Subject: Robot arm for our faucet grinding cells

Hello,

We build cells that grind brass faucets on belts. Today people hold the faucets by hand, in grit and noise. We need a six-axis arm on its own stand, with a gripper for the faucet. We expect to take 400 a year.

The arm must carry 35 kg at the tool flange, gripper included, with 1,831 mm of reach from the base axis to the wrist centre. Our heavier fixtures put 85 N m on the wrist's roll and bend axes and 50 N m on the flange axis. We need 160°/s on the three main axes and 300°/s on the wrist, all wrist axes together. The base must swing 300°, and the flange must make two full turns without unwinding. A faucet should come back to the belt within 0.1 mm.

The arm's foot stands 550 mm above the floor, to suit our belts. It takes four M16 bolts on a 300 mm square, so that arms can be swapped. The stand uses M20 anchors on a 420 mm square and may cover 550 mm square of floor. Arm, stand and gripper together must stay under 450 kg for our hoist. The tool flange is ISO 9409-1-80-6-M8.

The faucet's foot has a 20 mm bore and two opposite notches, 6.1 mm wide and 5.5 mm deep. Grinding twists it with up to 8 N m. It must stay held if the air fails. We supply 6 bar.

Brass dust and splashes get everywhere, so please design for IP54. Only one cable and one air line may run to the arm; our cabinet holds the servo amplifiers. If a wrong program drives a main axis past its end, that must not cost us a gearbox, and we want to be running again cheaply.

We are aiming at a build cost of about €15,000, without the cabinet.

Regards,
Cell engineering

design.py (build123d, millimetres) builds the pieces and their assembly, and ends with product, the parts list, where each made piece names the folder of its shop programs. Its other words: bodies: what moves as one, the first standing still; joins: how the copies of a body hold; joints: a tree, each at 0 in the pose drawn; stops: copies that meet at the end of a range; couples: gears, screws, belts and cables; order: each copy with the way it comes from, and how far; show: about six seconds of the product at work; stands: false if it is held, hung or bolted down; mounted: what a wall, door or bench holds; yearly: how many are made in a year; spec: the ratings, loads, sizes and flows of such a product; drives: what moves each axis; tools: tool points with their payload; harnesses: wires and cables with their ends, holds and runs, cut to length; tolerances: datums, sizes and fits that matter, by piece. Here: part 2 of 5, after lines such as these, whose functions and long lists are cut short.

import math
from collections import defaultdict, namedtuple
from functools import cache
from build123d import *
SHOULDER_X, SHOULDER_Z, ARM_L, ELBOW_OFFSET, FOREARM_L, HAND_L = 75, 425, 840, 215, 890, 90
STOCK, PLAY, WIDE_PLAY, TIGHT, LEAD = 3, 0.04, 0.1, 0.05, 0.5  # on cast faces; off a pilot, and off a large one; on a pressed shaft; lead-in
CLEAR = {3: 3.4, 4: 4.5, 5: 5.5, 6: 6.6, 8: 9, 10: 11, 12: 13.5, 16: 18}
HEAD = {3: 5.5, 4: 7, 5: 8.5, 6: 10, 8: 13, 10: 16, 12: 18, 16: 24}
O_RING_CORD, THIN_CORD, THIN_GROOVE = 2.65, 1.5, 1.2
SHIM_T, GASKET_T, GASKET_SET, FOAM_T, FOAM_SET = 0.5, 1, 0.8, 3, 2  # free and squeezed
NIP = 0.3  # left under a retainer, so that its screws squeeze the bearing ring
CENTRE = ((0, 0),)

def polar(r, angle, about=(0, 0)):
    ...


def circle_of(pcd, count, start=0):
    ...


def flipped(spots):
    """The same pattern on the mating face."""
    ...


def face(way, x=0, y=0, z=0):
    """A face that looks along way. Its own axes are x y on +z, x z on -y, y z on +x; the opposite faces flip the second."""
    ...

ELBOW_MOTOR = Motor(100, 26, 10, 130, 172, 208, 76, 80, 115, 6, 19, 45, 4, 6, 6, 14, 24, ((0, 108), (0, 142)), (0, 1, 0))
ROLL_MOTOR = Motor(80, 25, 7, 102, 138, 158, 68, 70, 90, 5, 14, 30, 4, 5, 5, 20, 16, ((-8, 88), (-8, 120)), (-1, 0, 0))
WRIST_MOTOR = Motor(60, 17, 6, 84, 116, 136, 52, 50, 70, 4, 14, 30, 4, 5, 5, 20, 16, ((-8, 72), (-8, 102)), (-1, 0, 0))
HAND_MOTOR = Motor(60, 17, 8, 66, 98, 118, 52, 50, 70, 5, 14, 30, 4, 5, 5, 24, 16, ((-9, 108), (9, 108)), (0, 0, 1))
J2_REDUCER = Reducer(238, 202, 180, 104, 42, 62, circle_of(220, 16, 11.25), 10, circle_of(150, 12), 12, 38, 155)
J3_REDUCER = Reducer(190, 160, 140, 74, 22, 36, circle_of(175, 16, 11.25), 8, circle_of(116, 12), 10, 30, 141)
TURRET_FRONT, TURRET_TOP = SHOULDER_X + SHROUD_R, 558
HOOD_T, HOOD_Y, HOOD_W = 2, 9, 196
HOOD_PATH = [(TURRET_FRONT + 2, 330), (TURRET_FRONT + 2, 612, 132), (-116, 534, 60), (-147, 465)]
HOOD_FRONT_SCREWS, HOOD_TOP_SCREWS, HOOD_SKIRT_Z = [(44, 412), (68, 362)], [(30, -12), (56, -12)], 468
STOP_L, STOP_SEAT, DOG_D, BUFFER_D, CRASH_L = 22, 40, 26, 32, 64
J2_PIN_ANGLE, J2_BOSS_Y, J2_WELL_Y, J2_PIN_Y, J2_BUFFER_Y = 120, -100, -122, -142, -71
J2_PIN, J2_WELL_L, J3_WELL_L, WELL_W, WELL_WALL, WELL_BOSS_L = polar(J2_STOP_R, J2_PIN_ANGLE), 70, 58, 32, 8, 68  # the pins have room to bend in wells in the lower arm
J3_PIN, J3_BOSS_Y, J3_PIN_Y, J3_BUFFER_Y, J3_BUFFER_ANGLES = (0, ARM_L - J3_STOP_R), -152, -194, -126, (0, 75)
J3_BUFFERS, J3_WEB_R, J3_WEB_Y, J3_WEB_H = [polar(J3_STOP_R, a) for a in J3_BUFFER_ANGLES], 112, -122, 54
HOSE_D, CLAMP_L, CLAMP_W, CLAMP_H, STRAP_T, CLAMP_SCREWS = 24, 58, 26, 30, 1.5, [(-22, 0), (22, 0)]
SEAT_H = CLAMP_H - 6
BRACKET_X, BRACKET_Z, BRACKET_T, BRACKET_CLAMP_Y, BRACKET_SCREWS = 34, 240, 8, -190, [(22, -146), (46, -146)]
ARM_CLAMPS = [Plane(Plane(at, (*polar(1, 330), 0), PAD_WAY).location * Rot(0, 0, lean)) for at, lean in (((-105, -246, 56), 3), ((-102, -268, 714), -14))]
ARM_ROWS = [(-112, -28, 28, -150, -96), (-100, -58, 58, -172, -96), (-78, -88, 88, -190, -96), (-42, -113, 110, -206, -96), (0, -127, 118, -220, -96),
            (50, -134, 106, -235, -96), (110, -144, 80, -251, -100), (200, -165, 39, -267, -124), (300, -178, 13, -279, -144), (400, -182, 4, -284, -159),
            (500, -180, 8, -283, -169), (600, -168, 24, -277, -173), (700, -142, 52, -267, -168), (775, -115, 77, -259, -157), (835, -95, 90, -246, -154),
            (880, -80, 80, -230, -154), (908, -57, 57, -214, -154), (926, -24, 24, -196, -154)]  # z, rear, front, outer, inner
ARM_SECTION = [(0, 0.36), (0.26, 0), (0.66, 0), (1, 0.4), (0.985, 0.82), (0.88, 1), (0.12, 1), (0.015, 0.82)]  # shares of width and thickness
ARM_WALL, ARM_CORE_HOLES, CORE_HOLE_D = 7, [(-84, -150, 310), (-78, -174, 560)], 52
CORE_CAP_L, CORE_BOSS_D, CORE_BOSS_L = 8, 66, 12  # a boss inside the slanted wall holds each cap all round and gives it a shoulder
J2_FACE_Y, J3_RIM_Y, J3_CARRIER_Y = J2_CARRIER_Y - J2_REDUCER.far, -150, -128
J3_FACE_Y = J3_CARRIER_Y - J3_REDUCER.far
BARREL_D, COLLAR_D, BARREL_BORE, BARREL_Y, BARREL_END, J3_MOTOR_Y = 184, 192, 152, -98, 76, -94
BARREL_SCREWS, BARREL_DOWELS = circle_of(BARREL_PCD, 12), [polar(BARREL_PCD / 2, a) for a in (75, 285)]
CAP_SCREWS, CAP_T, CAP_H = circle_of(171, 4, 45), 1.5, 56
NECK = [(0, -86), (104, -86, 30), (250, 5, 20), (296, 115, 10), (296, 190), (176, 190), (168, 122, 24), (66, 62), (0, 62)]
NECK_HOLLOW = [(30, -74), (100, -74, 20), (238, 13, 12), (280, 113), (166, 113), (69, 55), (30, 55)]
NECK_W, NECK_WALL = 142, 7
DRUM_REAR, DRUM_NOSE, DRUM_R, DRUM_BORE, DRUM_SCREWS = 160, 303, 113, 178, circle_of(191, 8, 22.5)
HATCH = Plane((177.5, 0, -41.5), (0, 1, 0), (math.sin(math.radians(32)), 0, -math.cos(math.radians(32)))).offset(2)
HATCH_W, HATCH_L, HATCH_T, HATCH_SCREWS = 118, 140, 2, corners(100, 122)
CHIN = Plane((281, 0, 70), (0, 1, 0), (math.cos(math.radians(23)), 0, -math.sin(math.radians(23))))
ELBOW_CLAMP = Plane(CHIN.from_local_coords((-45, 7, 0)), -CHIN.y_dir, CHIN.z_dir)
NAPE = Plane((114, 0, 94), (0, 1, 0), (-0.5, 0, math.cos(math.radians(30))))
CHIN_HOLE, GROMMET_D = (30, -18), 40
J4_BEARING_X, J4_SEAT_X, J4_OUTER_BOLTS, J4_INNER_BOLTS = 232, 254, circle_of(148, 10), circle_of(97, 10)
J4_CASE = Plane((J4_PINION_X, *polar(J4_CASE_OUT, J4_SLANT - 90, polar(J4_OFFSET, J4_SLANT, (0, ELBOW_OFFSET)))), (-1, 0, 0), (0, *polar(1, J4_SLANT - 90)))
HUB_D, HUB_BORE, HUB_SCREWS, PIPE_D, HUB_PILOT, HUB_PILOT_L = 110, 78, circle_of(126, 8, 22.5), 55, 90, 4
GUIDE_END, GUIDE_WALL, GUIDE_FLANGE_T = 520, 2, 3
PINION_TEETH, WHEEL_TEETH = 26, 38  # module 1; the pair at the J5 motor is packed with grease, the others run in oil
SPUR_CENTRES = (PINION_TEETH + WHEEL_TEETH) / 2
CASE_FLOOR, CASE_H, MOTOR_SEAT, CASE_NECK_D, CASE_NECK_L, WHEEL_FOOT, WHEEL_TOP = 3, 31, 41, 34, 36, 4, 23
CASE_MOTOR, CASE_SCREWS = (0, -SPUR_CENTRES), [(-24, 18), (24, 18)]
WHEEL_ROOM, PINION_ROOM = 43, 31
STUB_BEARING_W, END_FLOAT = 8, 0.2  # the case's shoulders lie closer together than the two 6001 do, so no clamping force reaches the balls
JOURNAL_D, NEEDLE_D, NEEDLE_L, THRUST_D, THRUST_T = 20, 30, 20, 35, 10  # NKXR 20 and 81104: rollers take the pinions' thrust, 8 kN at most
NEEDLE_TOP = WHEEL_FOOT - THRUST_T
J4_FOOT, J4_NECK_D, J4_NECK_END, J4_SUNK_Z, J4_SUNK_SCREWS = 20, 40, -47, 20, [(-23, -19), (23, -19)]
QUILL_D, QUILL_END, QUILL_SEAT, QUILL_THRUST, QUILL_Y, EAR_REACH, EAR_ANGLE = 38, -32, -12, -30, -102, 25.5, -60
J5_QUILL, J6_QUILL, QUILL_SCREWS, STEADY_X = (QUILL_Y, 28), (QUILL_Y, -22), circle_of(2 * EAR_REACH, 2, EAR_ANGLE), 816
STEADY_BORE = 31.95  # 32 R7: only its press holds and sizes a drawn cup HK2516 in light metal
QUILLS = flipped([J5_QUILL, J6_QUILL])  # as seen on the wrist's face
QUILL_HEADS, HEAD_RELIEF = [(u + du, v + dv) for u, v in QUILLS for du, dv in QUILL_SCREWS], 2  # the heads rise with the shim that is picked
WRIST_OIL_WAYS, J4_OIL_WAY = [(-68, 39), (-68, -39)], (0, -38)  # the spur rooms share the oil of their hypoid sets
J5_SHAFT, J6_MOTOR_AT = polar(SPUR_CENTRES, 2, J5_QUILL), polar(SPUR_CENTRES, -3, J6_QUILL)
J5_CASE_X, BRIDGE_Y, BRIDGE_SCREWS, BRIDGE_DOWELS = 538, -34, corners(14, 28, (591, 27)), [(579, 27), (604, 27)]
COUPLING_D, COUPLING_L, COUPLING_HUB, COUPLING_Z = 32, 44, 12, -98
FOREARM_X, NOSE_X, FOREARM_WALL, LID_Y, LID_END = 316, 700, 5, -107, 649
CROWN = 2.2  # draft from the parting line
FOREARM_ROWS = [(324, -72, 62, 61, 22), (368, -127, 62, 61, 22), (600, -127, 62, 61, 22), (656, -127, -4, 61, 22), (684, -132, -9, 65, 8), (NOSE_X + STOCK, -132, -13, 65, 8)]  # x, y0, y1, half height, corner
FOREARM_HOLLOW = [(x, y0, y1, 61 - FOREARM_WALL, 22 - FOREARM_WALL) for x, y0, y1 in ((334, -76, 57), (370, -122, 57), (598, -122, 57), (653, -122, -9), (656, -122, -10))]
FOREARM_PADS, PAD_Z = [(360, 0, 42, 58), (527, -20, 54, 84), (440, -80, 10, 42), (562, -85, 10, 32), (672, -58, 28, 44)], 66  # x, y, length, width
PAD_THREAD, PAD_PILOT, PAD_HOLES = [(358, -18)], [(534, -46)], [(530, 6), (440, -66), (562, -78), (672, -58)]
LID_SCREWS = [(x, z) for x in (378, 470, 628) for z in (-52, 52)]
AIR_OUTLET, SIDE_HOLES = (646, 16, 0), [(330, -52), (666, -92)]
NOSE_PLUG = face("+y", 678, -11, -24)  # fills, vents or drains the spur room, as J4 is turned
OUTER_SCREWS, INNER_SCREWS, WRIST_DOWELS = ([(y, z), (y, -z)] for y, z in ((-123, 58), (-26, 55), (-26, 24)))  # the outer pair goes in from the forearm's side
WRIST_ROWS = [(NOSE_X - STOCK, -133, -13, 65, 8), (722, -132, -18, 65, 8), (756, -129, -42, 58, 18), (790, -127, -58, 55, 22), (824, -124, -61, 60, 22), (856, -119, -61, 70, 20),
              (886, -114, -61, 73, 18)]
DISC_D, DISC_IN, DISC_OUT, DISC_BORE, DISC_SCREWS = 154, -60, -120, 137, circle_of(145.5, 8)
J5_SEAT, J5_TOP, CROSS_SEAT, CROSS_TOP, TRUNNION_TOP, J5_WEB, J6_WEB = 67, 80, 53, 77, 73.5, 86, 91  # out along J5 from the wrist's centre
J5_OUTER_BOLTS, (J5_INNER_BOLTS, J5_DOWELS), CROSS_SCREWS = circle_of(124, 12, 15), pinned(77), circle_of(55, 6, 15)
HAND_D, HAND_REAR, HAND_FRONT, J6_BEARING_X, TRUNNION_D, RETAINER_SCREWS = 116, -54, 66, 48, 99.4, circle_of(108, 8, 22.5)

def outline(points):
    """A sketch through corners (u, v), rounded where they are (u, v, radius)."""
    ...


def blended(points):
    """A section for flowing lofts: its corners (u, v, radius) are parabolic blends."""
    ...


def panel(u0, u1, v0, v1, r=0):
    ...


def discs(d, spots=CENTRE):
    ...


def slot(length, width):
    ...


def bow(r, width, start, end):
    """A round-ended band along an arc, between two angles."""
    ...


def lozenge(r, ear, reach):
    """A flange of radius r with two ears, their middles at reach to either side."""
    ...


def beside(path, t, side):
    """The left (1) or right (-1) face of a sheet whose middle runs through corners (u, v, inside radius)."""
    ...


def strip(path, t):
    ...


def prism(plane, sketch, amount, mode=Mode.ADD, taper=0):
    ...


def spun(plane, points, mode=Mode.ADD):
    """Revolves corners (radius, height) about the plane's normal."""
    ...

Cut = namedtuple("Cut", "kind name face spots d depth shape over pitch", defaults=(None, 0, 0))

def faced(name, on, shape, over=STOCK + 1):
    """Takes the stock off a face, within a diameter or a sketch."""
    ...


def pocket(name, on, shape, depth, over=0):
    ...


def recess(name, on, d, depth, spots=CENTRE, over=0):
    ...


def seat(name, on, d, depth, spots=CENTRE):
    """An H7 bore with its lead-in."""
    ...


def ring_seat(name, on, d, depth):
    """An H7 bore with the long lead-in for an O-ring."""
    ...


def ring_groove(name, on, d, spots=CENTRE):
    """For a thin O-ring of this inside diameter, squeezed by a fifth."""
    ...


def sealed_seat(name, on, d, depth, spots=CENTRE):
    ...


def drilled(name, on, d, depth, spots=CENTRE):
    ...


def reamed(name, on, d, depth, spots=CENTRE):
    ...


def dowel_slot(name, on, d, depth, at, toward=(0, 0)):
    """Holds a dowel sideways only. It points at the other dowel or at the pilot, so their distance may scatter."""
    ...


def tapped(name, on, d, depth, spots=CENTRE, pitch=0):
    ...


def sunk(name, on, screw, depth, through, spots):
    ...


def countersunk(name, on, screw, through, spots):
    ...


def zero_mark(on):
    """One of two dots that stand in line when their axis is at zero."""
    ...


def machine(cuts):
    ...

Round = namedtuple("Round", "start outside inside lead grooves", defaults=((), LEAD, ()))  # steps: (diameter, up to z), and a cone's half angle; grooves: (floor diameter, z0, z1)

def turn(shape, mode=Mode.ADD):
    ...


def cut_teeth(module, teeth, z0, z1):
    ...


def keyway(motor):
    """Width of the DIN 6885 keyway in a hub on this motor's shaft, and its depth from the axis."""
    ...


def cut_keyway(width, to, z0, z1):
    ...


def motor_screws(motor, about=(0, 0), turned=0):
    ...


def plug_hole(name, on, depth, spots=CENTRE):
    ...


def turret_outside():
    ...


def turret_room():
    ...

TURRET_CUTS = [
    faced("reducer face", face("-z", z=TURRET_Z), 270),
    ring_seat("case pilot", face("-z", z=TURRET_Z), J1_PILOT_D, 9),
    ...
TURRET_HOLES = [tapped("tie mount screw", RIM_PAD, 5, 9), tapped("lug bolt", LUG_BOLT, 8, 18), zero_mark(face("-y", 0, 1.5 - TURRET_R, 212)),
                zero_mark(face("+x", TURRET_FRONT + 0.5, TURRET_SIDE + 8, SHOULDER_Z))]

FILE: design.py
def make_turret():
    with BuildPart() as part:
        add(turret_outside())
        add(turret_room(), mode=Mode.SUBTRACT)
        machine(TURRET_CUTS + TURRET_HOLES)
    return part.part


def make_hood_shell():
    with BuildPart() as part:
        prism(face("-y", y=HOOD_Y + HOOD_W), strip(HOOD_PATH, HOOD_T), HOOD_W)
        prism(face("+x", TURRET_FRONT - 2), outline([(HOOD_Y, 440), (0, 440), (0, 320), (70, 320)]) + discs(7, HOOD_FRONT_SCREWS), 8, Mode.SUBTRACT)
    return part.part


def make_hood_outer_wall():
    with BuildPart() as part:
        prism(Plane.XY, outline([*beside(HOOD_PATH, HOOD_T, -1), (-66, HOOD_PATH[0][1], 20)]), HOOD_T)
    return part.part


def make_hood_inner_wall():
    with BuildPart() as part:
        prism(Plane.XY, outline(beside(HOOD_PATH, HOOD_T, -1)), HOOD_T)
        prism(Plane.XY, outline([(-160, HOOD_SKIRT_Z), (-24, HOOD_SKIRT_Z, 6), (10, 536, 108), (230, 536), (230, 300), (-160, 300)]), HOOD_T, Mode.SUBTRACT)
    return part.part


def make_hood_tab():
    with BuildPart() as part:
        prism(Plane.XY, outline([(18, HOOD_Y - HOOD_T), (18, -24, 5), (68, -24, 5), (68, HOOD_Y - HOOD_T)]) - discs(7, HOOD_TOP_SCREWS), HOOD_T)
    return part.part


STOP_DOG = Round(-STOP_SEAT, [(DOG_D + TIGHT, STOP_L)], (), 1)


def make_stop_dog():
    with BuildPart() as part:
        turn(STOP_DOG)
    return part.part


CRASH_PIN = Round(-STOP_SEAT, [(DOG_D + TIGHT, CRASH_L)], (), 1)
CRASH_PIN_CUTS = [tapped("puller thread", face("+z", z=CRASH_L), 12, 14)]


def make_crash_pin():
    with BuildPart() as part:
        turn(CRASH_PIN)
        machine(CRASH_PIN_CUTS)
    return part.part


BRACKET_CLAMP = Plane((BRACKET_X, BRACKET_CLAMP_Y, 0), (*polar(1, 72), 0), (0, 0, -1))
HOSE_BRACKET_CUTS = [tapped("clamp screws", BRACKET_CLAMP, 6, BRACKET_T + 2, CLAMP_SCREWS)]


def make_hose_bracket():
    with BuildPart() as part:
        prism(Plane.XY, panel(BRACKET_X - 23, BRACKET_X + 23, BRACKET_CLAMP_Y - 32, -136, 6) - discs(7, BRACKET_SCREWS), BRACKET_T)
        machine(HOSE_BRACKET_CUTS)
    return part.part


CLAMP_SEAT_OUTLINE = panel(-CLAMP_L / 2, CLAMP_L / 2, 0, SEAT_H) - discs(HOSE_D, [(0, CLAMP_H)])
CLAMP_SEAT_CUTS = [drilled("screws", face("+y", y=SEAT_H), CLEAR[6], SEAT_H + 0.5, CLAMP_SCREWS)]


def make_clamp_seat():
    with BuildPart() as part:
        prism(Plane.XY.offset(-CLAMP_W / 2), CLAMP_SEAT_OUTLINE, CLAMP_W)
        machine(CLAMP_SEAT_CUTS)
    return part.part


STRAP_R, STRAP_Z = (HOSE_D + STRAP_T) / 2, SEAT_H + STRAP_T / 2
STRAP_PATH = [(-CLAMP_L / 2, STRAP_Z), (-STRAP_R, STRAP_Z, STRAP_T), (-STRAP_R, CLAMP_H + STRAP_R, 11), (STRAP_R, CLAMP_H + STRAP_R, 11), (STRAP_R, STRAP_Z, STRAP_T), (CLAMP_L / 2, STRAP_Z)]


def make_clamp_strap():
    with BuildPart() as part:
        prism(face("-y", y=CLAMP_W / 2), strip(STRAP_PATH, STRAP_T), CLAMP_W)
        prism(Plane.XY, discs(CLEAR[6], CLAMP_SCREWS), CLAMP_H, Mode.SUBTRACT)
    return part.part


# ================================================================ lower arm
J2_ARM_FACE, J3_ARM_FACE = face("+y", y=J2_FACE_Y), face("+y", 0, J3_FACE_Y, ARM_L)
J2_PLUG_FACE, J3_PLUG_FACE = face("-x", -116, -126, -18), face("-y", 4, -215, ARM_L + 14)  # grease inlets; the outlets lie beyond the reducers
SPARE_HOLES = (30, -30)  # above the lower hose clamp, below the upper one
J2_POCKET, J3_POCKET = (unit.length - unit.far + 2 for unit in (J2_REDUCER, J3_REDUCER))
J2_WELL = Plane(face("+y", J2_PIN[0], J2_WELL_Y, J2_PIN[1]).location * Rot(0, 0, 90 - J2_PIN_ANGLE))
J3_WELL = face("+y", J3_PIN[0], J3_PIN_Y, J3_PIN[1])
WELLS = [(J2_WELL, J2_WELL_L, J2_BOSS_Y - J2_WELL_Y, J2_WELL_Y - J2_PIN_Y), (J3_WELL, J3_WELL_L, J3_BOSS_Y - J3_PIN_Y, 0)]  # floor, length, depth, extra depth of the pin's seat


def arm_section(z, rear, front, outer, inner, wall=0):
    w, t = front - rear - 2 * wall, inner - outer - 2 * wall
    return Plane.XY.offset(z) * blended([(rear + wall + w * a, outer + wall + t * b, min(w, t) / 6) for a, b in ARM_SECTION])


@cache
def lower_arm_outside():
    with BuildPart() as part:
        loft([arm_section(*row) for row in ARM_ROWS])
        spun(face("-y"), [(0, -J2_FACE_Y - STOCK), (122, -J2_FACE_Y - STOCK), (120, 168, 40), (0, 168)])
        spun(face("-y", z=ARM_L), [(0, -J3_RIM_Y), (102, -J3_RIM_Y), (100, 192, 24), (82, 216, 20), (0, 216)])
        for pad, spare in zip(ARM_CLAMPS, SPARE_HOLES):
            prism(pad.offset(-42), Pos(0, spare / 4) * panel(-35, 35, -37, 37, 10), 42 + STOCK, taper=3)
        for floor, length, depth, _ in WELLS:
            prism(floor, slot(length + 2 * WELL_WALL, WELL_W + 2 * WELL_WALL - 2), depth)
    return part.part


@cache
def lower_arm_room():
    with BuildPart() as part:
        loft([arm_section(*row, ARM_WALL) for row in ARM_ROWS[2:-3]])
        prism(face("+y", y=-146), discs(250), 80, Mode.SUBTRACT)
        spun(face("-y", z=ARM_L), [(0, 140), (106, 140), (106, 212), (43, 212), (43, 270), (0, 270)], Mode.SUBTRACT)
        for floor, length, depth, _ in WELLS:
            prism(floor.offset(depth), slot(length + 2 * WELL_WALL, WELL_W + 2 * WELL_WALL + 2), -depth - 16, Mode.SUBTRACT)
            prism(floor, discs(WELL_W + 2 * WELL_WALL), -WELL_BOSS_L, Mode.SUBTRACT)
        for at in ARM_CORE_HOLES:
            spun(face("+y", *at).offset(-CORE_BOSS_L), [(0, 0), (CORE_BOSS_D / 2, 0, 2), (CORE_BOSS_D / 2 + 1, 30), (0, 30)], Mode.SUBTRACT)
            prism(face("+y", *at).offset(-20), discs(CORE_HOLE_D - 2 * STOCK), 60)
        for floor, d in ((J2_ARM_FACE.offset(-J2_POCKET), J2_REDUCER.pilot), (J3_ARM_FACE.offset(-J3_POCKET), J3_REDUCER.pilot), (J3_ARM_FACE, J3_REDUCER.flange + 2)):
            prism(floor.offset(STOCK), discs(d - 2 * STOCK), 60)
        spun(J3_PLUG_FACE, [(0, 0), (21, 0, 4), (23, 40), (0, 40)])
    return part.part


ARM_HOLES = [plug_hole("J3 grease inlet", J3_PLUG_FACE, 13), zero_mark(face("+x", 122, J2_FACE_Y - 5)), zero_mark(face("+z", 0, J3_RIM_Y - 5, ARM_L + 102))]
LOWER_ARM_CUTS = [
    faced("J2 reducer face", J2_ARM_FACE, 248),
    ring_seat("J2 case pilot", J2_ARM_FACE, J2_REDUCER.pilot, J2_POCKET),
    tapped("J2 case bolts", J2_ARM_FACE, 10, 18, J2_REDUCER.case_bolts),
    recess("J3 flange recess", J3_ARM_FACE, J3_REDUCER.flange + 2, 0, over=J3_RIM_Y - J3_FACE_Y),
    ring_seat("J3 case pilot", J3_ARM_FACE, J3_REDUCER.pilot, J3_POCKET),
    tapped("J3 case bolts", J3_ARM_FACE, 8, 14, J3_REDUCER.case_bolts),
    *(cut for floor, length, depth, sunk_by in WELLS for cut in (pocket("crash pin well", floor, slot(length, WELL_W), 0, depth + STOCK), seat("crash pin", floor, DOG_D, sunk_by + STOP_SEAT))),
    *(seat("core hole", face("+y", *at).offset(12), CORE_HOLE_D, 12 + CORE_CAP_L) for at in ARM_CORE_HOLES),
    recess("J2 grease inlet face", J2_PLUG_FACE, 16, 0, over=12),
    plug_hole("J2 grease inlet", J2_PLUG_FACE, 20),
    recess("spot face", face("-x", -96, -186, ARM_L - 4), 16, 0, over=6),
    *(cut for pad, spare in zip(ARM_CLAMPS, SPARE_HOLES)
      for cut in (faced("clamp pad", pad, Pos(0, spare / 4) * panel(-36, 36, -38, 38)), tapped("clamp screws", pad, 6, 12, [(u, v) for v in (0, spare) for u, _ in CLAMP_SCREWS])))]


def make_lower_arm():
    with BuildPart() as part:
        add(lower_arm_outside())
        add(lower_arm_room(), mode=Mode.SUBTRACT)
        machine(LOWER_ARM_CUTS + ARM_HOLES)
    return part.part


# ================================================================ elbow and J4
MOTOR_FLANGE_T, BARREL_STEP = J3_MOTOR_Y - J3_CARRIER_Y, BARREL_Y - J3_CARRIER_Y
J3_MOTOR_FLANGE = Round(-3, [(COLLAR_D, BARREL_STEP), (BARREL_BORE - WIDE_PLAY, MOTOR_FLANGE_T)], [(J3_REDUCER.carrier, 0), (84, THIN_GROOVE), (47, 8.5), (36, MOTOR_FLANGE_T - 5), (ELBOW_MOTOR.pilot, MOTOR_FLANGE_T)])
J3_OUTLET_ANGLE = 135
J3_OUTLET = Plane((*polar(94.5, J3_OUTLET_ANGLE), 8), (0, 0, 1), (*polar(1, J3_OUTLET_ANGLE), 0))
J3_MOTOR_FLANGE_CUTS = [*sunk("carrier bolts", face("+z", z=MOTOR_FLANGE_T), 10, 12, MOTOR_FLANGE_T + 0.5, J3_REDUCER.carrier_bolts),
                        tapped("motor screws", face("+z", z=MOTOR_FLANGE_T), 6, 17, motor_screws(ELBOW_MOTOR)),
                        reamed("barrel dowel", face("+z", z=BARREL_STEP), 10, 15, BARREL_DOWELS[:1]),
                        dowel_slot("second barrel dowel", face("+z", z=BARREL_STEP), 10, 15, BARREL_DOWELS[1], BARREL_DOWELS[0]),
                        *sunk("barrel screws", face("-z", z=-3), 8, 11, BARREL_STEP + 3.5, BARREL_SCREWS),
                        drilled("grease way", face("-z", *polar(33, J3_OUTLET_ANGLE), THIN_GROOVE), 8, 11),
                        recess("grease outlet face", J3_OUTLET, 16, 0, over=4), plug_hole("grease outlet", J3_OUTLET, 10), drilled("outlet way", J3_OUTLET, 6, 63),
                        zero_mark(face("-y", 0, -COLLAR_D / 2, 12))]


def make_j3_motor_flange():
    with BuildPart() as part:
        turn(J3_MOTOR_FLANGE)
        machine(J3_MOTOR_FLANGE_CUTS)
    return part.part


DRUM_AXIS, DRUM_PAD, DRUM_PAD_HOLES = face("+x", z=ELBOW_OFFSET), face("-y", 192, -DRUM_R - 2, ELBOW_OFFSET + 14), [(0, -20), (0, -8), (0, 18)]
CHEEK_PAD, KEEL_PAD = Plane((213, -NECK_W / 2 - 3, 72), (1, 0, 1), (0, -1, 0)), face("-z", 0, 24, -93)
BELLY, BELLY_SCREWS = face("-z", 0, 46, NECK[0][1]), [(64, 0), (88, 0)]
TIE_SEAT, HATCH_WAY = face("+z", z=BARREL_D / 2 - 4.5), panel(-41, 41, -52, 52, 14)


@cache
def elbow_outside():
    with BuildPart() as part:
        prism(face("-y", y=NECK_W / 2), outline(NECK), NECK_W)
        fillet([e for f in part.faces().filter_by(Axis.Y) for e in f.edges() if e.center().X > 1 and e.center().Z < 189], 10)
        r = BARREL_D / 2
        spun(face("+y"), [(0, BARREL_Y - STOCK), (COLLAR_D / 2, BARREL_Y - STOCK), (COLLAR_D / 2, -73, 4), (r - 3, -63, 4), (r - 3, 50, 4), (r, 54, 4), (r, BARREL_END + STOCK), (0, BARREL_END + STOCK)])
        spun(DRUM_AXIS, [(0, DRUM_REAR - STOCK), (DRUM_R - 1, DRUM_REAR - STOCK, 8), (DRUM_R, 246, 30), (76, DRUM_NOSE + STOCK), (0, DRUM_NOSE + STOCK)])
        prism(J4_CASE.offset(-45), panel(-34, 34, -66, 29, 8), 45 + STOCK, taper=2)
        prism(HATCH.offset(-8), panel(-HATCH_W / 2, HATCH_W / 2, -HATCH_L / 2, HATCH_L / 2, 10), 8)
        prism(CHIN.offset(-8), panel(-59, 59, -46, 38, 8), 8 + STOCK)
        prism(NAPE.offset(-6), discs(56), 6 + STOCK)
        prism(DRUM_PAD.offset(-12), panel(-10, 10, -30, 30, 6), 12)
        prism(CHEEK_PAD.offset(-5), panel(-19, 19, -11, 11, 4), 5, taper=5)
        prism(KEEL_PAD.offset(-16), panel(-34, 34, -22, 22, 6), 16, taper=3)
        prism(face("-y", y=J3_BUFFER_Y + 53), outline([(-22, 84), (64, 60), (70, 96, 8), (50, 116, 8), (-8, 116, 8)]), J3_BUFFER_Y + 53 - J3_WEB_Y)
        with BuildPart() as web:  # ties both stop bosses to the collar and the neck
            prism(face("-y", y=J3_WEB_Y), bow(J3_WEB_R, 48, J3_BUFFER_ANGLES[0] - 22, J3_BUFFER_ANGLES[1]), -J3_WEB_H)
            prism(face("+y", y=J3_BUFFER_Y - STOCK), discs(44, flipped(J3_BUFFERS)), 60)
            prism(DRUM_AXIS, discs(2 * DRUM_R + 12), 80, Mode.SUBTRACT)  # room for the cutter that faces the drum
        prism(face("+y", y=2), bow(r - 4, 10, 108, 142), 9)  # rib that runs on from the keel pad
        prism(DRUM_AXIS.offset(DRUM_REAR - STOCK), discs(28, circle_of(204, 8, 22.5)), 30, taper=10)  # ears on the drum's rim
    return part.part


@cache
def elbow_room():
    with BuildPart() as part:
        prism(face("-y", y=NECK_W / 2 - NECK_WALL), outline(NECK_HOLLOW), NECK_W - 2 * NECK_WALL)
        prism(DRUM_AXIS.offset(150), discs(2 * DRUM_R - 4), 160, Mode.SUBTRACT)
        r = BARREL_BORE / 2 - STOCK
        spun(face("+y"), [(0, -135), (COLLAR_D / 2 - 1, -135), (COLLAR_D / 2 - 1, BARREL_Y - STOCK), (r, BARREL_Y - STOCK), (r, -72), (82, -62), (82, 46), (r + 2, 56), (r + 2, 105), (0, 105)])
        spun(DRUM_AXIS, [(0, 130), (DRUM_BORE / 2 - STOCK, 130), (DRUM_BORE / 2 - STOCK, 176), (102, 180, 6), (102, 224, 6), (79, 230), (79, J4_SEAT_X - STOCK), (61, J4_SEAT_X - STOCK), (60, 330), (0, 330)])
        prism(HATCH.offset(-24), HATCH_WAY, 50)
    return part.part


DRUM_FACE, NOSE_FACE = face("-x", DRUM_REAR, 0, ELBOW_OFFSET), face("+x", DRUM_NOSE, 0, ELBOW_OFFSET)
ELBOW_CUTS = [
    recess("motor flange face", face("-y", y=BARREL_Y), COLLAR_D + 3, 0, over=25),
    seat("motor flange pilot", face("-y", y=BARREL_Y), BARREL_BORE, 6),
    tapped("motor flange screws", face("-y", y=BARREL_Y), 8, 20, BARREL_SCREWS),
    reamed("motor flange dowels", face("-y", y=BARREL_Y), 10, 16, BARREL_DOWELS),
    faced("buffer faces", face("-y", y=J3_BUFFER_Y), discs(46, J3_BUFFERS)),
    seat("buffer pins", face("-y", y=J3_BUFFER_Y), DOG_D, STOP_SEAT, J3_BUFFERS),
    tapped("equipment holes", DRUM_PAD, 6, 6, DRUM_PAD_HOLES),
    faced("cap face", face("+y", y=BARREL_END), BARREL_D + 2),
    tapped("cap screws", face("+y", y=BARREL_END), 5, 11, CAP_SCREWS),
    recess("tie mount seat", TIE_SEAT, 28, 0, over=2),
    tapped("tie mount screw", TIE_SEAT, 5, 8),
    faced("nose", NOSE_FACE, 160),
    seat("hub seal", NOSE_FACE, 130, 12),
    recess("drum cover face", DRUM_FACE, 206, 0, over=10),
    ring_seat("drum cover pilot", DRUM_FACE, DRUM_BORE, 20),
    seat("J4 bearing", DRUM_FACE.offset(DRUM_REAR - 228), 165 + WIDE_PLAY, J4_SEAT_X - 228),
    tapped("J4 bearing bolts", DRUM_FACE.offset(DRUM_REAR - J4_SEAT_X), 5, 11, J4_OUTER_BOLTS),
    tapped("drum cover screws", DRUM_FACE, 5, 11, DRUM_SCREWS),
    faced("gear case face", J4_CASE, panel(-35, 35, -67, 30, 10.5)),
    *sealed_seat("gear case bore", J4_CASE, J4_NECK_D, 42),
    ring_groove("oil way", J4_CASE, 8, [J4_OIL_WAY]),
    drilled("oil way", J4_CASE, 8, 18, [J4_OIL_WAY]),
    tapped("gear case screws", J4_CASE, 5, 11.5, CASE_SCREWS + J4_SUNK_SCREWS),
    faced("clamp pad", CHIN, panel(-60, 60, -47, 39)),
    tapped("clamp screws", ELBOW_CLAMP, 6, 12, CLAMP_SCREWS),
    recess("harness inlet", CHIN, GROMMET_D, 22, [CHIN_HOLE]),
    faced("outlet face", NAPE, 58),
    recess("harness outlet", NAPE, GROMMET_D, 16)]
ELBOW_HOLES = [tapped("hatch screws", HATCH, 5, 10, HATCH_SCREWS), tapped("cheek pad", CHEEK_PAD, 5, 5), tapped("keel pad", KEEL_PAD, 6, 8, [(-26, 0), (26, 0)]),
               tapped("belly screws", BELLY, 5, 15, BELLY_SCREWS), zero_mark(face("+x", DRUM_NOSE, 0, ELBOW_OFFSET + 74.5))]


def make_elbow():
    with BuildPart() as part:
        add(elbow_outside())
        add(elbow_room(), mode=Mode.SUBTRACT)
        machine(ELBOW_CUTS + ELBOW_HOLES)
    return part.part


CAP_PATH = [(0, CAP_T / 2), (68, CAP_T / 2, 30), (77, CAP_H - CAP_T / 2, 3), (BARREL_D / 2, CAP_H - CAP_T / 2)]
MOTOR_CAP_CUTS = [drilled("screws", face("+z", z=CAP_H), CLEAR[5], 2, CAP_SCREWS)]


def make_motor_cap():
    with BuildPart() as part:
        revolve(Plane.XZ * strip(CAP_PATH, CAP_T), Axis.Z)
        machine(MOTOR_CAP_CUTS)
    return part.part


def make_elbow_hatch():
    with BuildPart() as part:
        with BuildSketch():
            RectangleRounded(HATCH_W, HATCH_L, 10)
            with Locations(*HATCH_SCREWS):
                Circle(CLEAR[5] / 2, mode=Mode.SUBTRACT)
        extrude(amount=HATCH_T)
    return part.part


def make_hatch_gasket():
    with BuildPart() as part:
        prism(Plane.XY, panel(-HATCH_W / 2, HATCH_W / 2, -HATCH_L / 2, HATCH_L / 2, 10) - HATCH_WAY - discs(CLEAR[5], HATCH_SCREWS), FOAM_T)
    return part.part


def make_flat_ring(bore, outside, t, bolts=()):
    with BuildPart() as part:
        prism(Plane.XY, discs(outside) - discs(bore), t)
        if bolts:
            prism(Plane.XY, discs(CLEAR[5], bolts), t, Mode.SUBTRACT)
    return part.part


def make_cap_gasket():
    return make_flat_ring(156, BARREL_D, FOAM_T, CAP_SCREWS)


def make_j4_shim():
    """The shims under the ring gears, the quills and the bevel gears are picked by thickness to set each mesh."""
    return make_flat_ring(80.4, 112, SHIM_T, J4_INNER_BOLTS)


def make_j5_shim():
    return make_flat_ring(90.4, 101, SHIM_T)


def make_j6_shim():
    return make_flat_ring(25.4, 32, SHIM_T)


def make_bevel_shim():
    return make_flat_ring(56.4, 68, SHIM_T)


DRUM_COVER, DRUM_PLUGS = Round(-8, [(DRUM_BORE - WIDE_PLAY, 0), (204, 8)], [(70, 0), (58, 8)], LEAD, [(DRUM_BORE - 4, -5.6, -2.2)]), [(0, 68), (0, -68)]
DRUM_COVER_CUTS = [*sunk("screws", face("+z", z=8), 5, 5, 8.5, DRUM_SCREWS), plug_hole("oil plugs", face("+z", z=8), 18, DRUM_PLUGS)]


def make_drum_cover():
    with BuildPart() as part:
        turn(DRUM_COVER)
        machine(DRUM_COVER_CUTS)
    return part.part

J4_HUB = Round(J4_SEAT_X - 10, [(80, J4_SEAT_X), (HUB_D, DRUM_NOSE + 1), (144, FOREARM_X), (HUB_PILOT - PLAY, FOREARM_X + HUB_PILOT_L)], [(PIPE_D, 272), (HUB_BORE, FOREARM_X + HUB_PILOT_L)])
J4_HUB_CUTS = [tapped("ring gear bolts", face("-z", z=J4_SEAT_X), 5, 12, J4_INNER_BOLTS), *sunk("forearm screws", face("-z", z=DRUM_NOSE + 1), 6, 6.5, 12.5, HUB_SCREWS)]
HUB_MARK = [zero_mark(face("+y", 0, 72, DRUM_NOSE + 7))]


def make_j4_hub():
    with BuildPart() as part:
        turn(J4_HUB)
        machine(J4_HUB_CUTS + HUB_MARK)
    return part.part


J4_PIPE = Round(DRUM_REAR - 10, [(PIPE_D, J4_BEARING_X + 6.5), (68, J4_SEAT_X - 10), (PIPE_D + TIGHT, 270)], [(49, 270)], 1)  # the ring gear traps its collar


def make_j4_pipe():
    with BuildPart() as part:
        turn(J4_PIPE)
    return part.part


# The guide tube carries J4's open way on through the forearm, so that the harness is first held at its far end. The hub clamps its flange
GUIDE_FOOT = FOREARM_X + HUB_PILOT_L
GUIDE_START, GUIDE_D = GUIDE_FOOT + 4, GROMMET_D + 2 * GUIDE_WALL
GUIDE_FLANGE = Round(GUIDE_FOOT, [(HUB_PILOT - WIDE_PLAY, GUIDE_FOOT + GUIDE_FLANGE_T), (54, GUIDE_START + 16)], [(GROMMET_D - 2, GUIDE_START), (GUIDE_D + 2 * WIDE_PLAY, GUIDE_START + 16)], 1)


def make_guide_flange():
    with BuildPart() as part:
        turn(GUIDE_FLANGE)
    return part.part


def make_guide_tube():
    with BuildPart() as part:
        prism(Plane.XY.offset(GUIDE_START), discs(GUIDE_D) - discs(GROMMET_D), GUIDE_END - GUIDE_START)
    return part.part


# ================================================================ spur stages
def mesh_room(*pairs):
    """The room for wheels and their pinions."""
    with BuildSketch() as sketch:
        for wheel, pinion in pairs:
            with Locations(wheel):
                Circle(WHEEL_ROOM / 2)
            SlotCenterPoint((Vector(wheel) + Vector(pinion)) / 2, pinion, PINION_ROOM)
        if len(pairs) > 1:
            SlotCenterPoint((Vector(pairs[0][0]) + Vector(pairs[1][0])) / 2, pairs[0][0], 40)
    return sketch.sketch


CASE_OUTLINE, CASE_DOWELS = panel(-30, 30, -SPUR_CENTRES - 30, 25, 6), [(-23, -32), (23, -32)]
CASE_TOP = face("+z", z=CASE_H)
CASE_TOP_CUTS = [pocket("gear room", CASE_TOP, mesh_room(((0, 0), CASE_MOTOR)), CASE_H - CASE_FLOOR), reamed("lid dowels", CASE_TOP, 4, 7, CASE_DOWELS)]
J4_LID_SCREWS, J4_DRAIN = [(-20, -52), (20, -52)], face("+x", 30, J4_OIL_WAY[1], 12)
GEAR_CASE_CUTS = [
    *CASE_TOP_CUTS,
    tapped("motor screws", CASE_TOP, 4, 11, motor_screws(WRIST_MOTOR, CASE_MOTOR)),
    recess("shaft way", face("+z", z=CASE_FLOOR), 24, CASE_FLOOR + CASE_NECK_L - 7),
    seat("rear bearing", face("+z", z=CASE_FLOOR), 28, STUB_BEARING_W),
    drilled("case screws", CASE_TOP, CLEAR[5], CASE_H + 0.5, CASE_SCREWS),
    seat("front bearing", face("-z", z=-CASE_NECK_L), 28, STUB_BEARING_W + END_FLOAT)]
J4_GEAR_CASE_CUTS = [
    *CASE_TOP_CUTS,
    tapped("lid screws", CASE_TOP, 4, 11, J4_LID_SCREWS),
    drilled("oil way", face("+z", z=CASE_FLOOR), 8, CASE_FLOOR + J4_FOOT + 0.5, [J4_OIL_WAY]),
    plug_hole("oil drain", J4_DRAIN, 21.5),
    recess("thrust bearing room", face("+z", z=CASE_FLOOR), THRUST_D + 2, CASE_FLOOR - NEEDLE_TOP),
    seat("bearings", face("+z", z=NEEDLE_TOP), NEEDLE_D, NEEDLE_TOP - J4_NECK_END + 0.3),
    drilled("case screws", CASE_TOP, CLEAR[5], CASE_H + J4_FOOT + 0.5, CASE_SCREWS),
    *sunk("inner case screws", CASE_TOP, 5, CASE_H - J4_SUNK_Z, CASE_H + J4_FOOT + 0.5, J4_SUNK_SCREWS),
    Cut("lead", "front bearing", face("-z", z=J4_NECK_END), CENTRE, NEEDLE_D, 4)]


def gear_case(foot, neck, neck_end, cuts):
    with BuildPart() as part:
        prism(Plane.XY.offset(-foot), CASE_OUTLINE, CASE_H + foot)
        prism(face("-z"), discs(neck - PLAY), -neck_end)
        chamfer(part.edges().sort_by(Axis.Z)[0], LEAD)
        machine(cuts)
    return part.part


def make_gear_case():
    return gear_case(0, CASE_NECK_D, -CASE_NECK_L, GEAR_CASE_CUTS)


def make_j4_gear_case():
    return gear_case(J4_FOOT, J4_NECK_D, J4_NECK_END, J4_GEAR_CASE_CUTS)


LID_TOP, PILOT_FLOOR = face("+z", z=MOTOR_SEAT), face("+z", z=MOTOR_SEAT - 4)


def lid_cuts(motor):
    return [*sealed_seat("motor pilot", LID_TOP, motor.pilot, MOTOR_SEAT - PILOT_FLOOR.origin.Z, [CASE_MOTOR]), recess("pinion way", PILOT_FLOOR, PINION_ROOM, 6.5, [CASE_MOTOR]),
            drilled("case screws", LID_TOP, CLEAR[5], 10.5, CASE_SCREWS), reamed("dowels", LID_TOP, 4, 10.5, CASE_DOWELS)]


GEAR_CASE_LID_CUTS = [*lid_cuts(WRIST_MOTOR), drilled("motor screws", LID_TOP, CLEAR[4], 10.5, motor_screws(WRIST_MOTOR, CASE_MOTOR))]
J4_LID_CUTS = [*lid_cuts(ROLL_MOTOR), tapped("motor screws", LID_TOP, ROLL_MOTOR.screw, 12, motor_screws(ROLL_MOTOR, CASE_MOTOR)), *countersunk("lid screws", PILOT_FLOOR, 4, 6.5, J4_LID_SCREWS)]
J4_LID_OUTLINE = panel(-ROLL_MOTOR.side / 2, ROLL_MOTOR.side / 2, -SPUR_CENTRES - ROLL_MOTOR.side / 2, 25, 8)


def make_gear_case_lid():
    with BuildPart() as part:
        prism(Plane.XY.offset(CASE_H), CASE_OUTLINE, MOTOR_SEAT - CASE_H)
        machine(GEAR_CASE_LID_CUTS)
    return part.part


def make_j4_gear_case_lid():
    with BuildPart() as part:
        prism(Plane.XY.offset(CASE_H), J4_LID_OUTLINE, MOTOR_SEAT - CASE_H)
        machine(J4_LID_CUTS)
    return part.part


SPUR_PINION = Round(-30.5, [(PINION_TEETH + 2, WHEEL_TOP - MOTOR_SEAT), (22, -WRIST_MOTOR.shoulder)], [(WRIST_MOTOR.shaft, -WRIST_MOTOR.shoulder)], 0.3)
SPUR_WHEEL, WHEEL_KEYWAY = Round(WHEEL_FOOT, [(28, 11), (WHEEL_TEETH + 2, WHEEL_TOP)], [(12, WHEEL_TOP)], 0.3), (4, 7.8)


def make_spur_pinion():
    with BuildPart() as part:
        turn(SPUR_PINION)
        cut_teeth(1, PINION_TEETH, SPUR_PINION.start, SPUR_PINION.outside[0][1])
        cut_keyway(*keyway(WRIST_MOTOR), SPUR_PINION.start, 0)
    return part.part


def make_spur_wheel():
    with BuildPart() as part:
        turn(SPUR_WHEEL)
        cut_teeth(1, WHEEL_TEETH, SPUR_WHEEL.outside[0][1], WHEEL_TOP)
        cut_keyway(*WHEEL_KEYWAY, 0, WHEEL_TOP)
    return part.part


QUILL = Round(QUILL_END, [(QUILL_D - PLAY, QUILL_SEAT), (66, NEEDLE_TOP)], [(THRUST_D, QUILL_THRUST), (JOURNAL_D + 2, NEEDLE_TOP - NEEDLE_L - 0.5), (NEEDLE_D, NEEDLE_TOP)], 0.3)
QUILL_FLANGE, QUILL_POCKET = (Rot(0, 0, EAR_ANGLE) * lozenge(21 + gap, 6.5 + gap, EAR_REACH) for gap in (0, 0.5))
QUILL_CUTS = [drilled("screws", face("+z", z=NEEDLE_TOP), CLEAR[6], NEEDLE_TOP - QUILL_SEAT + 0.5, QUILL_SCREWS)]


def make_quill():
    with BuildPart() as part:
        turn(QUILL)
        prism(Plane.XY.offset(QUILL_END), QUILL_FLANGE, -QUILL_END, Mode.INTERSECT)
        machine(QUILL_CUTS)
    return part.part


def make_quill_shim():
    with BuildPart() as part:
        prism(Plane.XY, QUILL_FLANGE - discs(QUILL_D + 0.2) - discs(CLEAR[6], QUILL_SCREWS), SHIM_T)
    return part.part


DRIVE_SHAFT = Round(-WRIST_MOTOR.reach, [(WRIST_MOTOR.shaft, -WRIST_MOTOR.shoulder), (15, 9), (17, 22.5), (12, 34.5)], (), 0.3)
SHAFT_KEY = face("+x", WRIST_MOTOR.shaft / 2, 0, -17)
DRIVE_SHAFT_CUTS = [tapped("end screw", face("-z", z=-WRIST_MOTOR.reach), 5, 12), pocket("key seat", SHAFT_KEY, SlotOverall(20, 5, rotation=90), 3)]


def make_drive_shaft():
    with BuildPart() as part:
        turn(DRIVE_SHAFT)
        machine(DRIVE_SHAFT_CUTS)
    return part.part


STUB_THREAD, WHEEL_KEY = (10, 0.75, 30, WHEEL_TOP), face("+x", 6, 0, 12)
STUB_SHAFT = Round(COUPLING_Z + COUPLING_L - COUPLING_HUB + 0.5, [(12, COUPLING_Z + COUPLING_L + 0.5), (14.2, -CASE_NECK_L), (12, WHEEL_TOP - 2), (10, 30)], (), 0.3, [(8.8, WHEEL_TOP - 2, WHEEL_TOP)])
STUB_SHAFT_CUTS = [pocket("key seat", WHEEL_KEY, SlotOverall(14, 4, rotation=90), 2.5)]


def make_stub_shaft():
    with BuildPart() as part:
        turn(STUB_SHAFT)
        machine(STUB_SHAFT_CUTS)
    return part.part


SPACER_SLEEVE = Round(STUB_BEARING_W - CASE_NECK_L, [(16, CASE_FLOOR - STUB_BEARING_W)], [(12 + WIDE_PLAY, CASE_FLOOR - STUB_BEARING_W)], 0.3)  # takes the nut's force from one inner ring to the other


def make_spacer_sleeve():
    with BuildPart() as part:
        turn(SPACER_SLEEVE)
    return part.part


J5_CASE = Plane((J5_CASE_X, *J5_SHAFT), (0, -1, 0), (-1, 0, 0))
DRIVE_BRACKET_OUTLINE = outline([(J5_CASE_X, -100), (J5_CASE_X + 12, -100), (J5_CASE_X + 12, BRIDGE_Y - 8, 9), (610, BRIDGE_Y - 8), (610, BRIDGE_Y), (J5_CASE_X, BRIDGE_Y)])
DRIVE_BRACKET_Z = (7.5, 54.5)
DRIVE_BRACKET_CUTS = [seat("gear case bore", J5_CASE, CASE_NECK_D, 12.5), tapped("gear case screws", J5_CASE, 5, 19, CASE_SCREWS),
                      drilled("screws", face("+y", y=BRIDGE_Y), CLEAR[5], 8.5, flipped(BRIDGE_SCREWS)), reamed("dowels", face("+y", y=BRIDGE_Y), 4, 8.5, flipped(BRIDGE_DOWELS))]


def make_drive_bracket():
    with BuildPart() as part:
        prism(Plane.XY.offset(DRIVE_BRACKET_Z[0]), DRIVE_BRACKET_OUTLINE, DRIVE_BRACKET_Z[1] - DRIVE_BRACKET_Z[0])
        machine(DRIVE_BRACKET_CUTS)
    return part.part


# ================================================================ forearm
def limb(rows):
    loft([face("+x", x) * outline([(y0, -half, corner), (y1 - CROWN, -half, corner), (y1, 0), (y1 - CROWN, half, corner), (y0, half, corner)]) for x, y0, y1, half, corner in rows], ruled=True)


def lid_bosses():
    with BuildSketch() as sketch:
        for x, z in LID_SCREWS:
            with Locations((x, z + math.copysign(5, z))):
                SlotOverall(24, 14, rotation=90)
    return sketch.sketch


@cache
def forearm_outside():
    with BuildPart() as part:
        limb(FOREARM_ROWS)
        spun(face("+x"), [(0, FOREARM_X - STOCK), (74, FOREARM_X - STOCK), (74, 332, 6), (56, 346), (0, 346)])
        for x, y, length, width in FOREARM_PADS:
            for side, z in (("+z", PAD_Z), ("-z", -PAD_Z)):
                prism(face(side, x, y, z).offset(-8), panel(-length / 2, length / 2, -width / 2, width / 2, 4), 8, taper=5)
        prism(face("+x", *AIR_OUTLET).offset(-24), discs(26), 24 + STOCK)
        prism(face("-y", y=LID_Y - STOCK), panel(300, LID_END - 2, -70, 70), 40, Mode.SUBTRACT)
    return part.part


@cache
def forearm_room():
    with BuildPart() as part:
        limb(FOREARM_HOLLOW)
        prism(face("-y", y=LID_Y + 7.5), lid_bosses(), 50, Mode.SUBTRACT)
        prism(Plane.XY.offset(-60), panel(LID_END - 7, 670, -130, LID_Y + 5) + panel(574, 610, BRIDGE_Y - STOCK, BRIDGE_Y + 13, 3), 120, Mode.SUBTRACT)  # sill and bridge
        prism(face("+x", 639), discs(40, [J5_SHAFT]), 24, Mode.SUBTRACT)
        prism(face("+x", *AIR_OUTLET).offset(-24), discs(25), 30, Mode.SUBTRACT)
        for z in (-60, 48):
            prism(Plane.XY.offset(z), discs(16, PAD_THREAD), 12, Mode.SUBTRACT)
        prism(face("+x", 290), discs(80), 50)
    return part.part


FOREARM_FACE, GEAR_FACE, LID_FACE = face("-x", FOREARM_X), face("+x", NOSE_X), face("-y", y=LID_Y)
J6_MOTOR_FACE = Plane((NOSE_X - MOTOR_SEAT, *J6_MOTOR_AT), (0, 0, 1), (-1, 0, 0))
J6_MOTOR_PAD = Cut("back", "J6 motor face", face("+x", NOSE_X - MOTOR_SEAT, *J6_MOTOR_AT), CENTRE, 38, 4, panel(-33.5, 33.5, -33.5, 33.5, 19))
WRIST_GRIP = 12
SEAL_WASHER_T = 1  # under the heads of the J6 motor's screws, where the wrist's oil reaches
FOREARM_CUTS = [
    faced("hub face", FOREARM_FACE, 152),
    seat("hub pilot", FOREARM_FACE, HUB_PILOT, HUB_PILOT_L + GUIDE_FLANGE_T),
    tapped("hub screws", FOREARM_FACE, 6, 12.5, HUB_SCREWS),
    faced("lid face", LID_FACE, panel(330, LID_END + 1, -76, 76, 10.5), 26),
    tapped("lid screws", LID_FACE, 5, 11, LID_SCREWS),
    pocket("bracket face", face("-y", y=BRIDGE_Y), panel(562, 620, -6, 55, 10.5), 0, STOCK + 1),
    tapped("bracket screws", face("-y", y=BRIDGE_Y), 5, 15, BRIDGE_SCREWS),
    reamed("bracket dowels", face("-y", y=BRIDGE_Y), 4, 6, BRIDGE_DOWELS),
    faced("wrist face", GEAR_FACE, panel(-135, -10, -68, 68)),
    pocket("gear room", GEAR_FACE, mesh_room((J5_QUILL, J5_SHAFT), (J6_QUILL, J6_MOTOR_AT)), CASE_H),
    recess("quill screw reliefs", GEAR_FACE, HEAD[6] + 4, HEAD_RELIEF, flipped(QUILL_HEADS[::3])),  # the inner two heads stand in the gear room
    recess("J6 motor screw ways", GEAR_FACE, 10, CASE_H + 2, motor_screws(HAND_MOTOR, J6_MOTOR_AT)),
    recess("J6 pilot way", GEAR_FACE, 52, CASE_H, [J6_MOTOR_AT]),
    seat("J6 motor pilot", GEAR_FACE.offset(-CASE_H), HAND_MOTOR.pilot, 14, [J6_MOTOR_AT]),
    J6_MOTOR_PAD,
    J6_MOTOR_PAD._replace(name="J6 motor O-ring", face=J6_MOTOR_PAD.face.offset(THIN_GROOVE), shape=discs(HAND_MOTOR.pilot + 4)),
    drilled("J6 motor screws", GEAR_FACE.offset(-CASE_H - 2), CLEAR[5], 9, motor_screws(HAND_MOTOR, J6_MOTOR_AT)),
    recess("bearing way", GEAR_FACE, 34, CASE_H, [J5_SHAFT]),
    seat("drive shaft bearing", GEAR_FACE.offset(-CASE_H), 32, 19, [J5_SHAFT]),
    Cut("back", "circlip groove", face("+x", NOSE_X - MOTOR_SEAT + WRIST_MOTOR.shoulder + 1.3, *J5_SHAFT), CENTRE, 20, 1.3, discs(33.7)),  # DIN 472
    seat("drive shaft seal", GEAR_FACE.offset(-CASE_H - 19), 28, 8, [J5_SHAFT]),
    drilled("drive shaft way", GEAR_FACE.offset(-CASE_H - 27), 20, 4, [J5_SHAFT]),
    tapped("inner wrist screws", GEAR_FACE, 6, 15, INNER_SCREWS),
    drilled("outer wrist screws", GEAR_FACE, CLEAR[6], WRIST_GRIP + 1, OUTER_SCREWS),
    *(pocket("screw notch", face(side, NOSE_X - WRIST_GRIP, *at), panel(-44, 0, -13, 13, 3.5), 5.5, 12) for side, at in zip(("+z", "-z"), OUTER_SCREWS)),
    reamed("wrist dowels", GEAR_FACE, 6, 9, WRIST_DOWELS),
    recess("oil plug face", NOSE_PLUG, 16, 0, over=5),
    plug_hole("oil plug", NOSE_PLUG, 10),
    drilled("oil way", NOSE_PLUG, 9, 36),
    recess("air outlet face", face("+x", *AIR_OUTLET), 22, 0, over=STOCK + 1),
    tapped("air outlet", face("+x", *AIR_OUTLET), 12, 26, pitch=1),
    *(cut for pads, seen in ((face("+z", z=PAD_Z), list), (face("-z", z=-PAD_Z), flipped))
      for cut in (tapped("equipment thread", pads, 6, 12, seen(PAD_THREAD)), recess("equipment pilot", pads, 12, 5, seen(PAD_PILOT)), drilled("pin holes", pads, 5, 5, seen(PAD_HOLES)),
                  drilled("side holes", pads, 5, 8, seen(SIDE_HOLES))))]


def make_forearm():
    with BuildPart() as part:
        add(forearm_outside())
        add(forearm_room(), mode=Mode.SUBTRACT)
        machine(FOREARM_CUTS)
    return part.part


@cache
def forearm_lid_outside():
    with BuildPart() as part:
        limb(FOREARM_ROWS)
        prism(face("-y", y=LID_Y + STOCK), panel(300, LID_END, -70, 70), 40, Mode.INTERSECT, taper=1.5)
    return part.part


@cache
def forearm_lid_room():
    with BuildPart() as part:
        limb(FOREARM_HOLLOW)
        prism(face("-y", y=LID_Y + 20), panel(300, LID_END - 6, -70, 70) - lid_bosses(), 60, Mode.INTERSECT)
    return part.part


LID_GRIP = 7
FOREARM_LID_CUTS = [faced("joint face", face("+y", y=LID_Y), panel(340, LID_END + 2, -64, 64)), drilled("screws", face("+y", y=LID_Y), CLEAR[5], LID_GRIP + 1, LID_SCREWS),
                    recess("screw seats", LID_FACE.offset(LID_GRIP), 10, 0, LID_SCREWS, 18)]


def make_forearm_lid():
    with BuildPart() as part:
        add(forearm_lid_outside())
        add(forearm_lid_room(), mode=Mode.SUBTRACT)
        machine(FOREARM_LID_CUTS)
    return part.part


def make_lid_gasket():
    rim = LID_FACE.to_local_coords(make_forearm_lid().faces().sort_by(Axis.Y)[-1])
    with BuildPart() as part:
        extrude(rim, GASKET_T, dir=(0, 0, 1))
    return part.part


# ================================================================ wrist
J5_AXIS = face("-y", FOREARM_L)


@cache
def wrist_body_outside():
    with BuildPart() as part:
        loft([face("+x", x) * blended([(y0 + CROWN, -half, r), (y1 - CROWN, -half, r), (y1, 0, 30), (y1 - CROWN, half, r), (y0 + CROWN, half, r), (y0, 0, 30)])
              for x, y0, y1, half, r in WRIST_ROWS])
        spun(J5_AXIS, [(0, -DISC_IN - STOCK), (DISC_D / 2, -DISC_IN - STOCK, 6), (DISC_D / 2 + 1, STOCK - DISC_OUT), (0, STOCK - DISC_OUT)])
    return part.part


@cache
def wrist_body_room():
    with BuildPart() as part:
        loft([face("+x", x) * panel(y0, y1, -half, half, 12) for x, y0, y1, half in ((734, -123, -38, 52), (762, -121, -55, 48), (795, -119, -67, 46))], ruled=True)
        prism(face("+x", 675), discs(28, [J5_QUILL, J6_QUILL]), 62)
        prism(face("+x", 790), panel(-104, -84, -1, 7, 3), 40)  # oil way between the steady bearings
        spun(J5_AXIS, [(0, 30), (49, 30), (49, J5_SEAT + STOCK), (54, J5_SEAT + STOCK), (54.5, J5_TOP + STOCK), (64.5, J5_TOP + STOCK), (65.5, 150), (0, 150)])
    return part.part


WRIST_FACE, DISC_FACE = face("-x", NOSE_X), J5_AXIS.offset(-DISC_OUT)
QUILL_FACE = WRIST_FACE.offset(QUILL_SEAT - SHIM_T)
WRIST_BODY_CUTS = [
    recess("cover face", DISC_FACE, DISC_D + 4, 0, over=10),
    seat("cover pilot", DISC_FACE, DISC_BORE, NIP - J5_TOP - DISC_OUT),
    seat("J5 bearing", J5_AXIS.offset(J5_TOP - NIP), 115, J5_TOP - NIP - J5_SEAT),
    seat("J5 seal", J5_AXIS.offset(J5_SEAT), 110, 6),
    recess("trunnion way", J5_AXIS.offset(J5_SEAT - 6), 105, 6),
    tapped("cover screws", DISC_FACE, 4, 9.5, DISC_SCREWS),
    faced("inner face", face("+y", FOREARM_L, DISC_IN), DISC_D + 2),
    zero_mark(face("+y", FOREARM_L, DISC_IN, 62)),
    faced("forearm face", WRIST_FACE, panel(-136, -10, -68, 68)),
    *(pocket("quill flange", WRIST_FACE, Pos(*at) * QUILL_POCKET, SHIM_T - QUILL_SEAT) for at in QUILLS),
    seat("quill bores", QUILL_FACE, QUILL_D, 34, QUILLS),
    seat("steady bearings", face("-x", STEADY_X - 21), STEADY_BORE, 21, QUILLS),
    recess("pinion ways", face("-x", STEADY_X), 27, 24, QUILLS),
    tapped("quill screws", QUILL_FACE, 6, 15, QUILL_HEADS),
    drilled("oil ways", WRIST_FACE, 10, 36, WRIST_OIL_WAYS),
    tapped("outer wrist screws", WRIST_FACE, 6, 15, OUTER_SCREWS),
    drilled("inner wrist screws", WRIST_FACE, CLEAR[6], WRIST_GRIP + 1, INNER_SCREWS),
    reamed("dowels", WRIST_FACE, 6, 8, WRIST_DOWELS),
    *(pocket("screw notch", face(side, NOSE_X + WRIST_GRIP, *at), panel(0, 44, -9, 9, 3.5), 5.5, 15) for side, at in zip(("+z", "-z"), INNER_SCREWS))]
J5_RETAINER_THREADS = [tapped("J5 retainer screws", J5_AXIS.offset(J5_TOP - NIP), 4, 13, J5_OUTER_BOLTS)]


def make_wrist_body():
    with BuildPart() as part:
        add(wrist_body_outside())
        add(wrist_body_room(), mode=Mode.SUBTRACT)
        machine(WRIST_BODY_CUTS + J5_RETAINER_THREADS)
    return part.part


WRIST_COVER, WRIST_PLUGS = Round(-3, [(DISC_BORE - PLAY, 0), (DISC_D, 4), (128, 7)], (), LEAD, [(DISC_BORE - 2 * THIN_GROOVE, -2.1, -0.1)]), [(34, 22), (34, -22)]
WRIST_COVER_CUTS = [drilled("screws", face("+z", z=4), CLEAR[4], 4.5, DISC_SCREWS), recess("oil plug seats", face("+z", z=7), 16, 2, WRIST_PLUGS), plug_hole("oil plugs", face("+z", z=5), 10, WRIST_PLUGS)]


def make_wrist_cover():
    with BuildPart() as part:
        turn(WRIST_COVER)
        machine(WRIST_COVER_CUTS)
    return part.part


J5_RETAINER_T, CROSS_RETAINER_T = 4, 3
J5_RETAINER_CUTS = countersunk("screws", face("+z", z=J5_RETAINER_T), 4, J5_RETAINER_T + 0.5, J5_OUTER_BOLTS)
CROSS_RETAINER_CUTS = [drilled("screws", face("+z", z=CROSS_RETAINER_T), CLEAR[4], CROSS_RETAINER_T + 0.5, CROSS_SCREWS)]


def make_j5_retainer():
    with BuildPart() as part:
        prism(Plane.XY, discs(DISC_BORE - 1) - discs(106), J5_RETAINER_T)
        machine(J5_RETAINER_CUTS)
    return part.part


def make_cross_shaft_retainer():
    with BuildPart() as part:
        prism(Plane.XY, discs(63) - discs(41), CROSS_RETAINER_T)
        machine(CROSS_RETAINER_CUTS)
    return part.part


@cache
def hand_housing_outside():
    with BuildPart() as part:
        spun(face("+x"), [(0, HAND_REAR - STOCK), (46, HAND_REAR - STOCK), (HAND_D / 2, -42, 20), (HAND_D / 2, HAND_FRONT + STOCK), (0, HAND_FRONT + STOCK)])
        spun(face("-y"), [(0, 10), (40, 10), (53, 44, 20), (53, J5_SEAT + STOCK), (48.5, J5_SEAT + STOCK), (48, CROSS_TOP - NIP + STOCK), (0, CROSS_TOP - NIP + STOCK)])
        for x in (-22, -8):
            for side in ("+z", "-z"):
                prism(face(side, x, -18), panel(-5, 5, -20, 20, 4), HAND_D / 2 + 2, taper=2)
    return part.part


@cache
def hand_housing_room():
    with BuildPart() as part:
        spun(face("+x"), [(0, -80), (30, -80), (30, -43), (49.5, -34, 6), (49.5, 32, 4), (44, 38), (44, 90), (0, 90)])
        spun(face("-y"), [(0, 30), (28, 30), (28, CROSS_SEAT - 4, 2), (19, CROSS_SEAT - 4), (19, 104), (0, 104)])
    return part.part


TRUNNION_END, TRUNNION_FACE = face("-y", y=NIP - CROSS_TOP), face("-y", y=-TRUNNION_TOP)
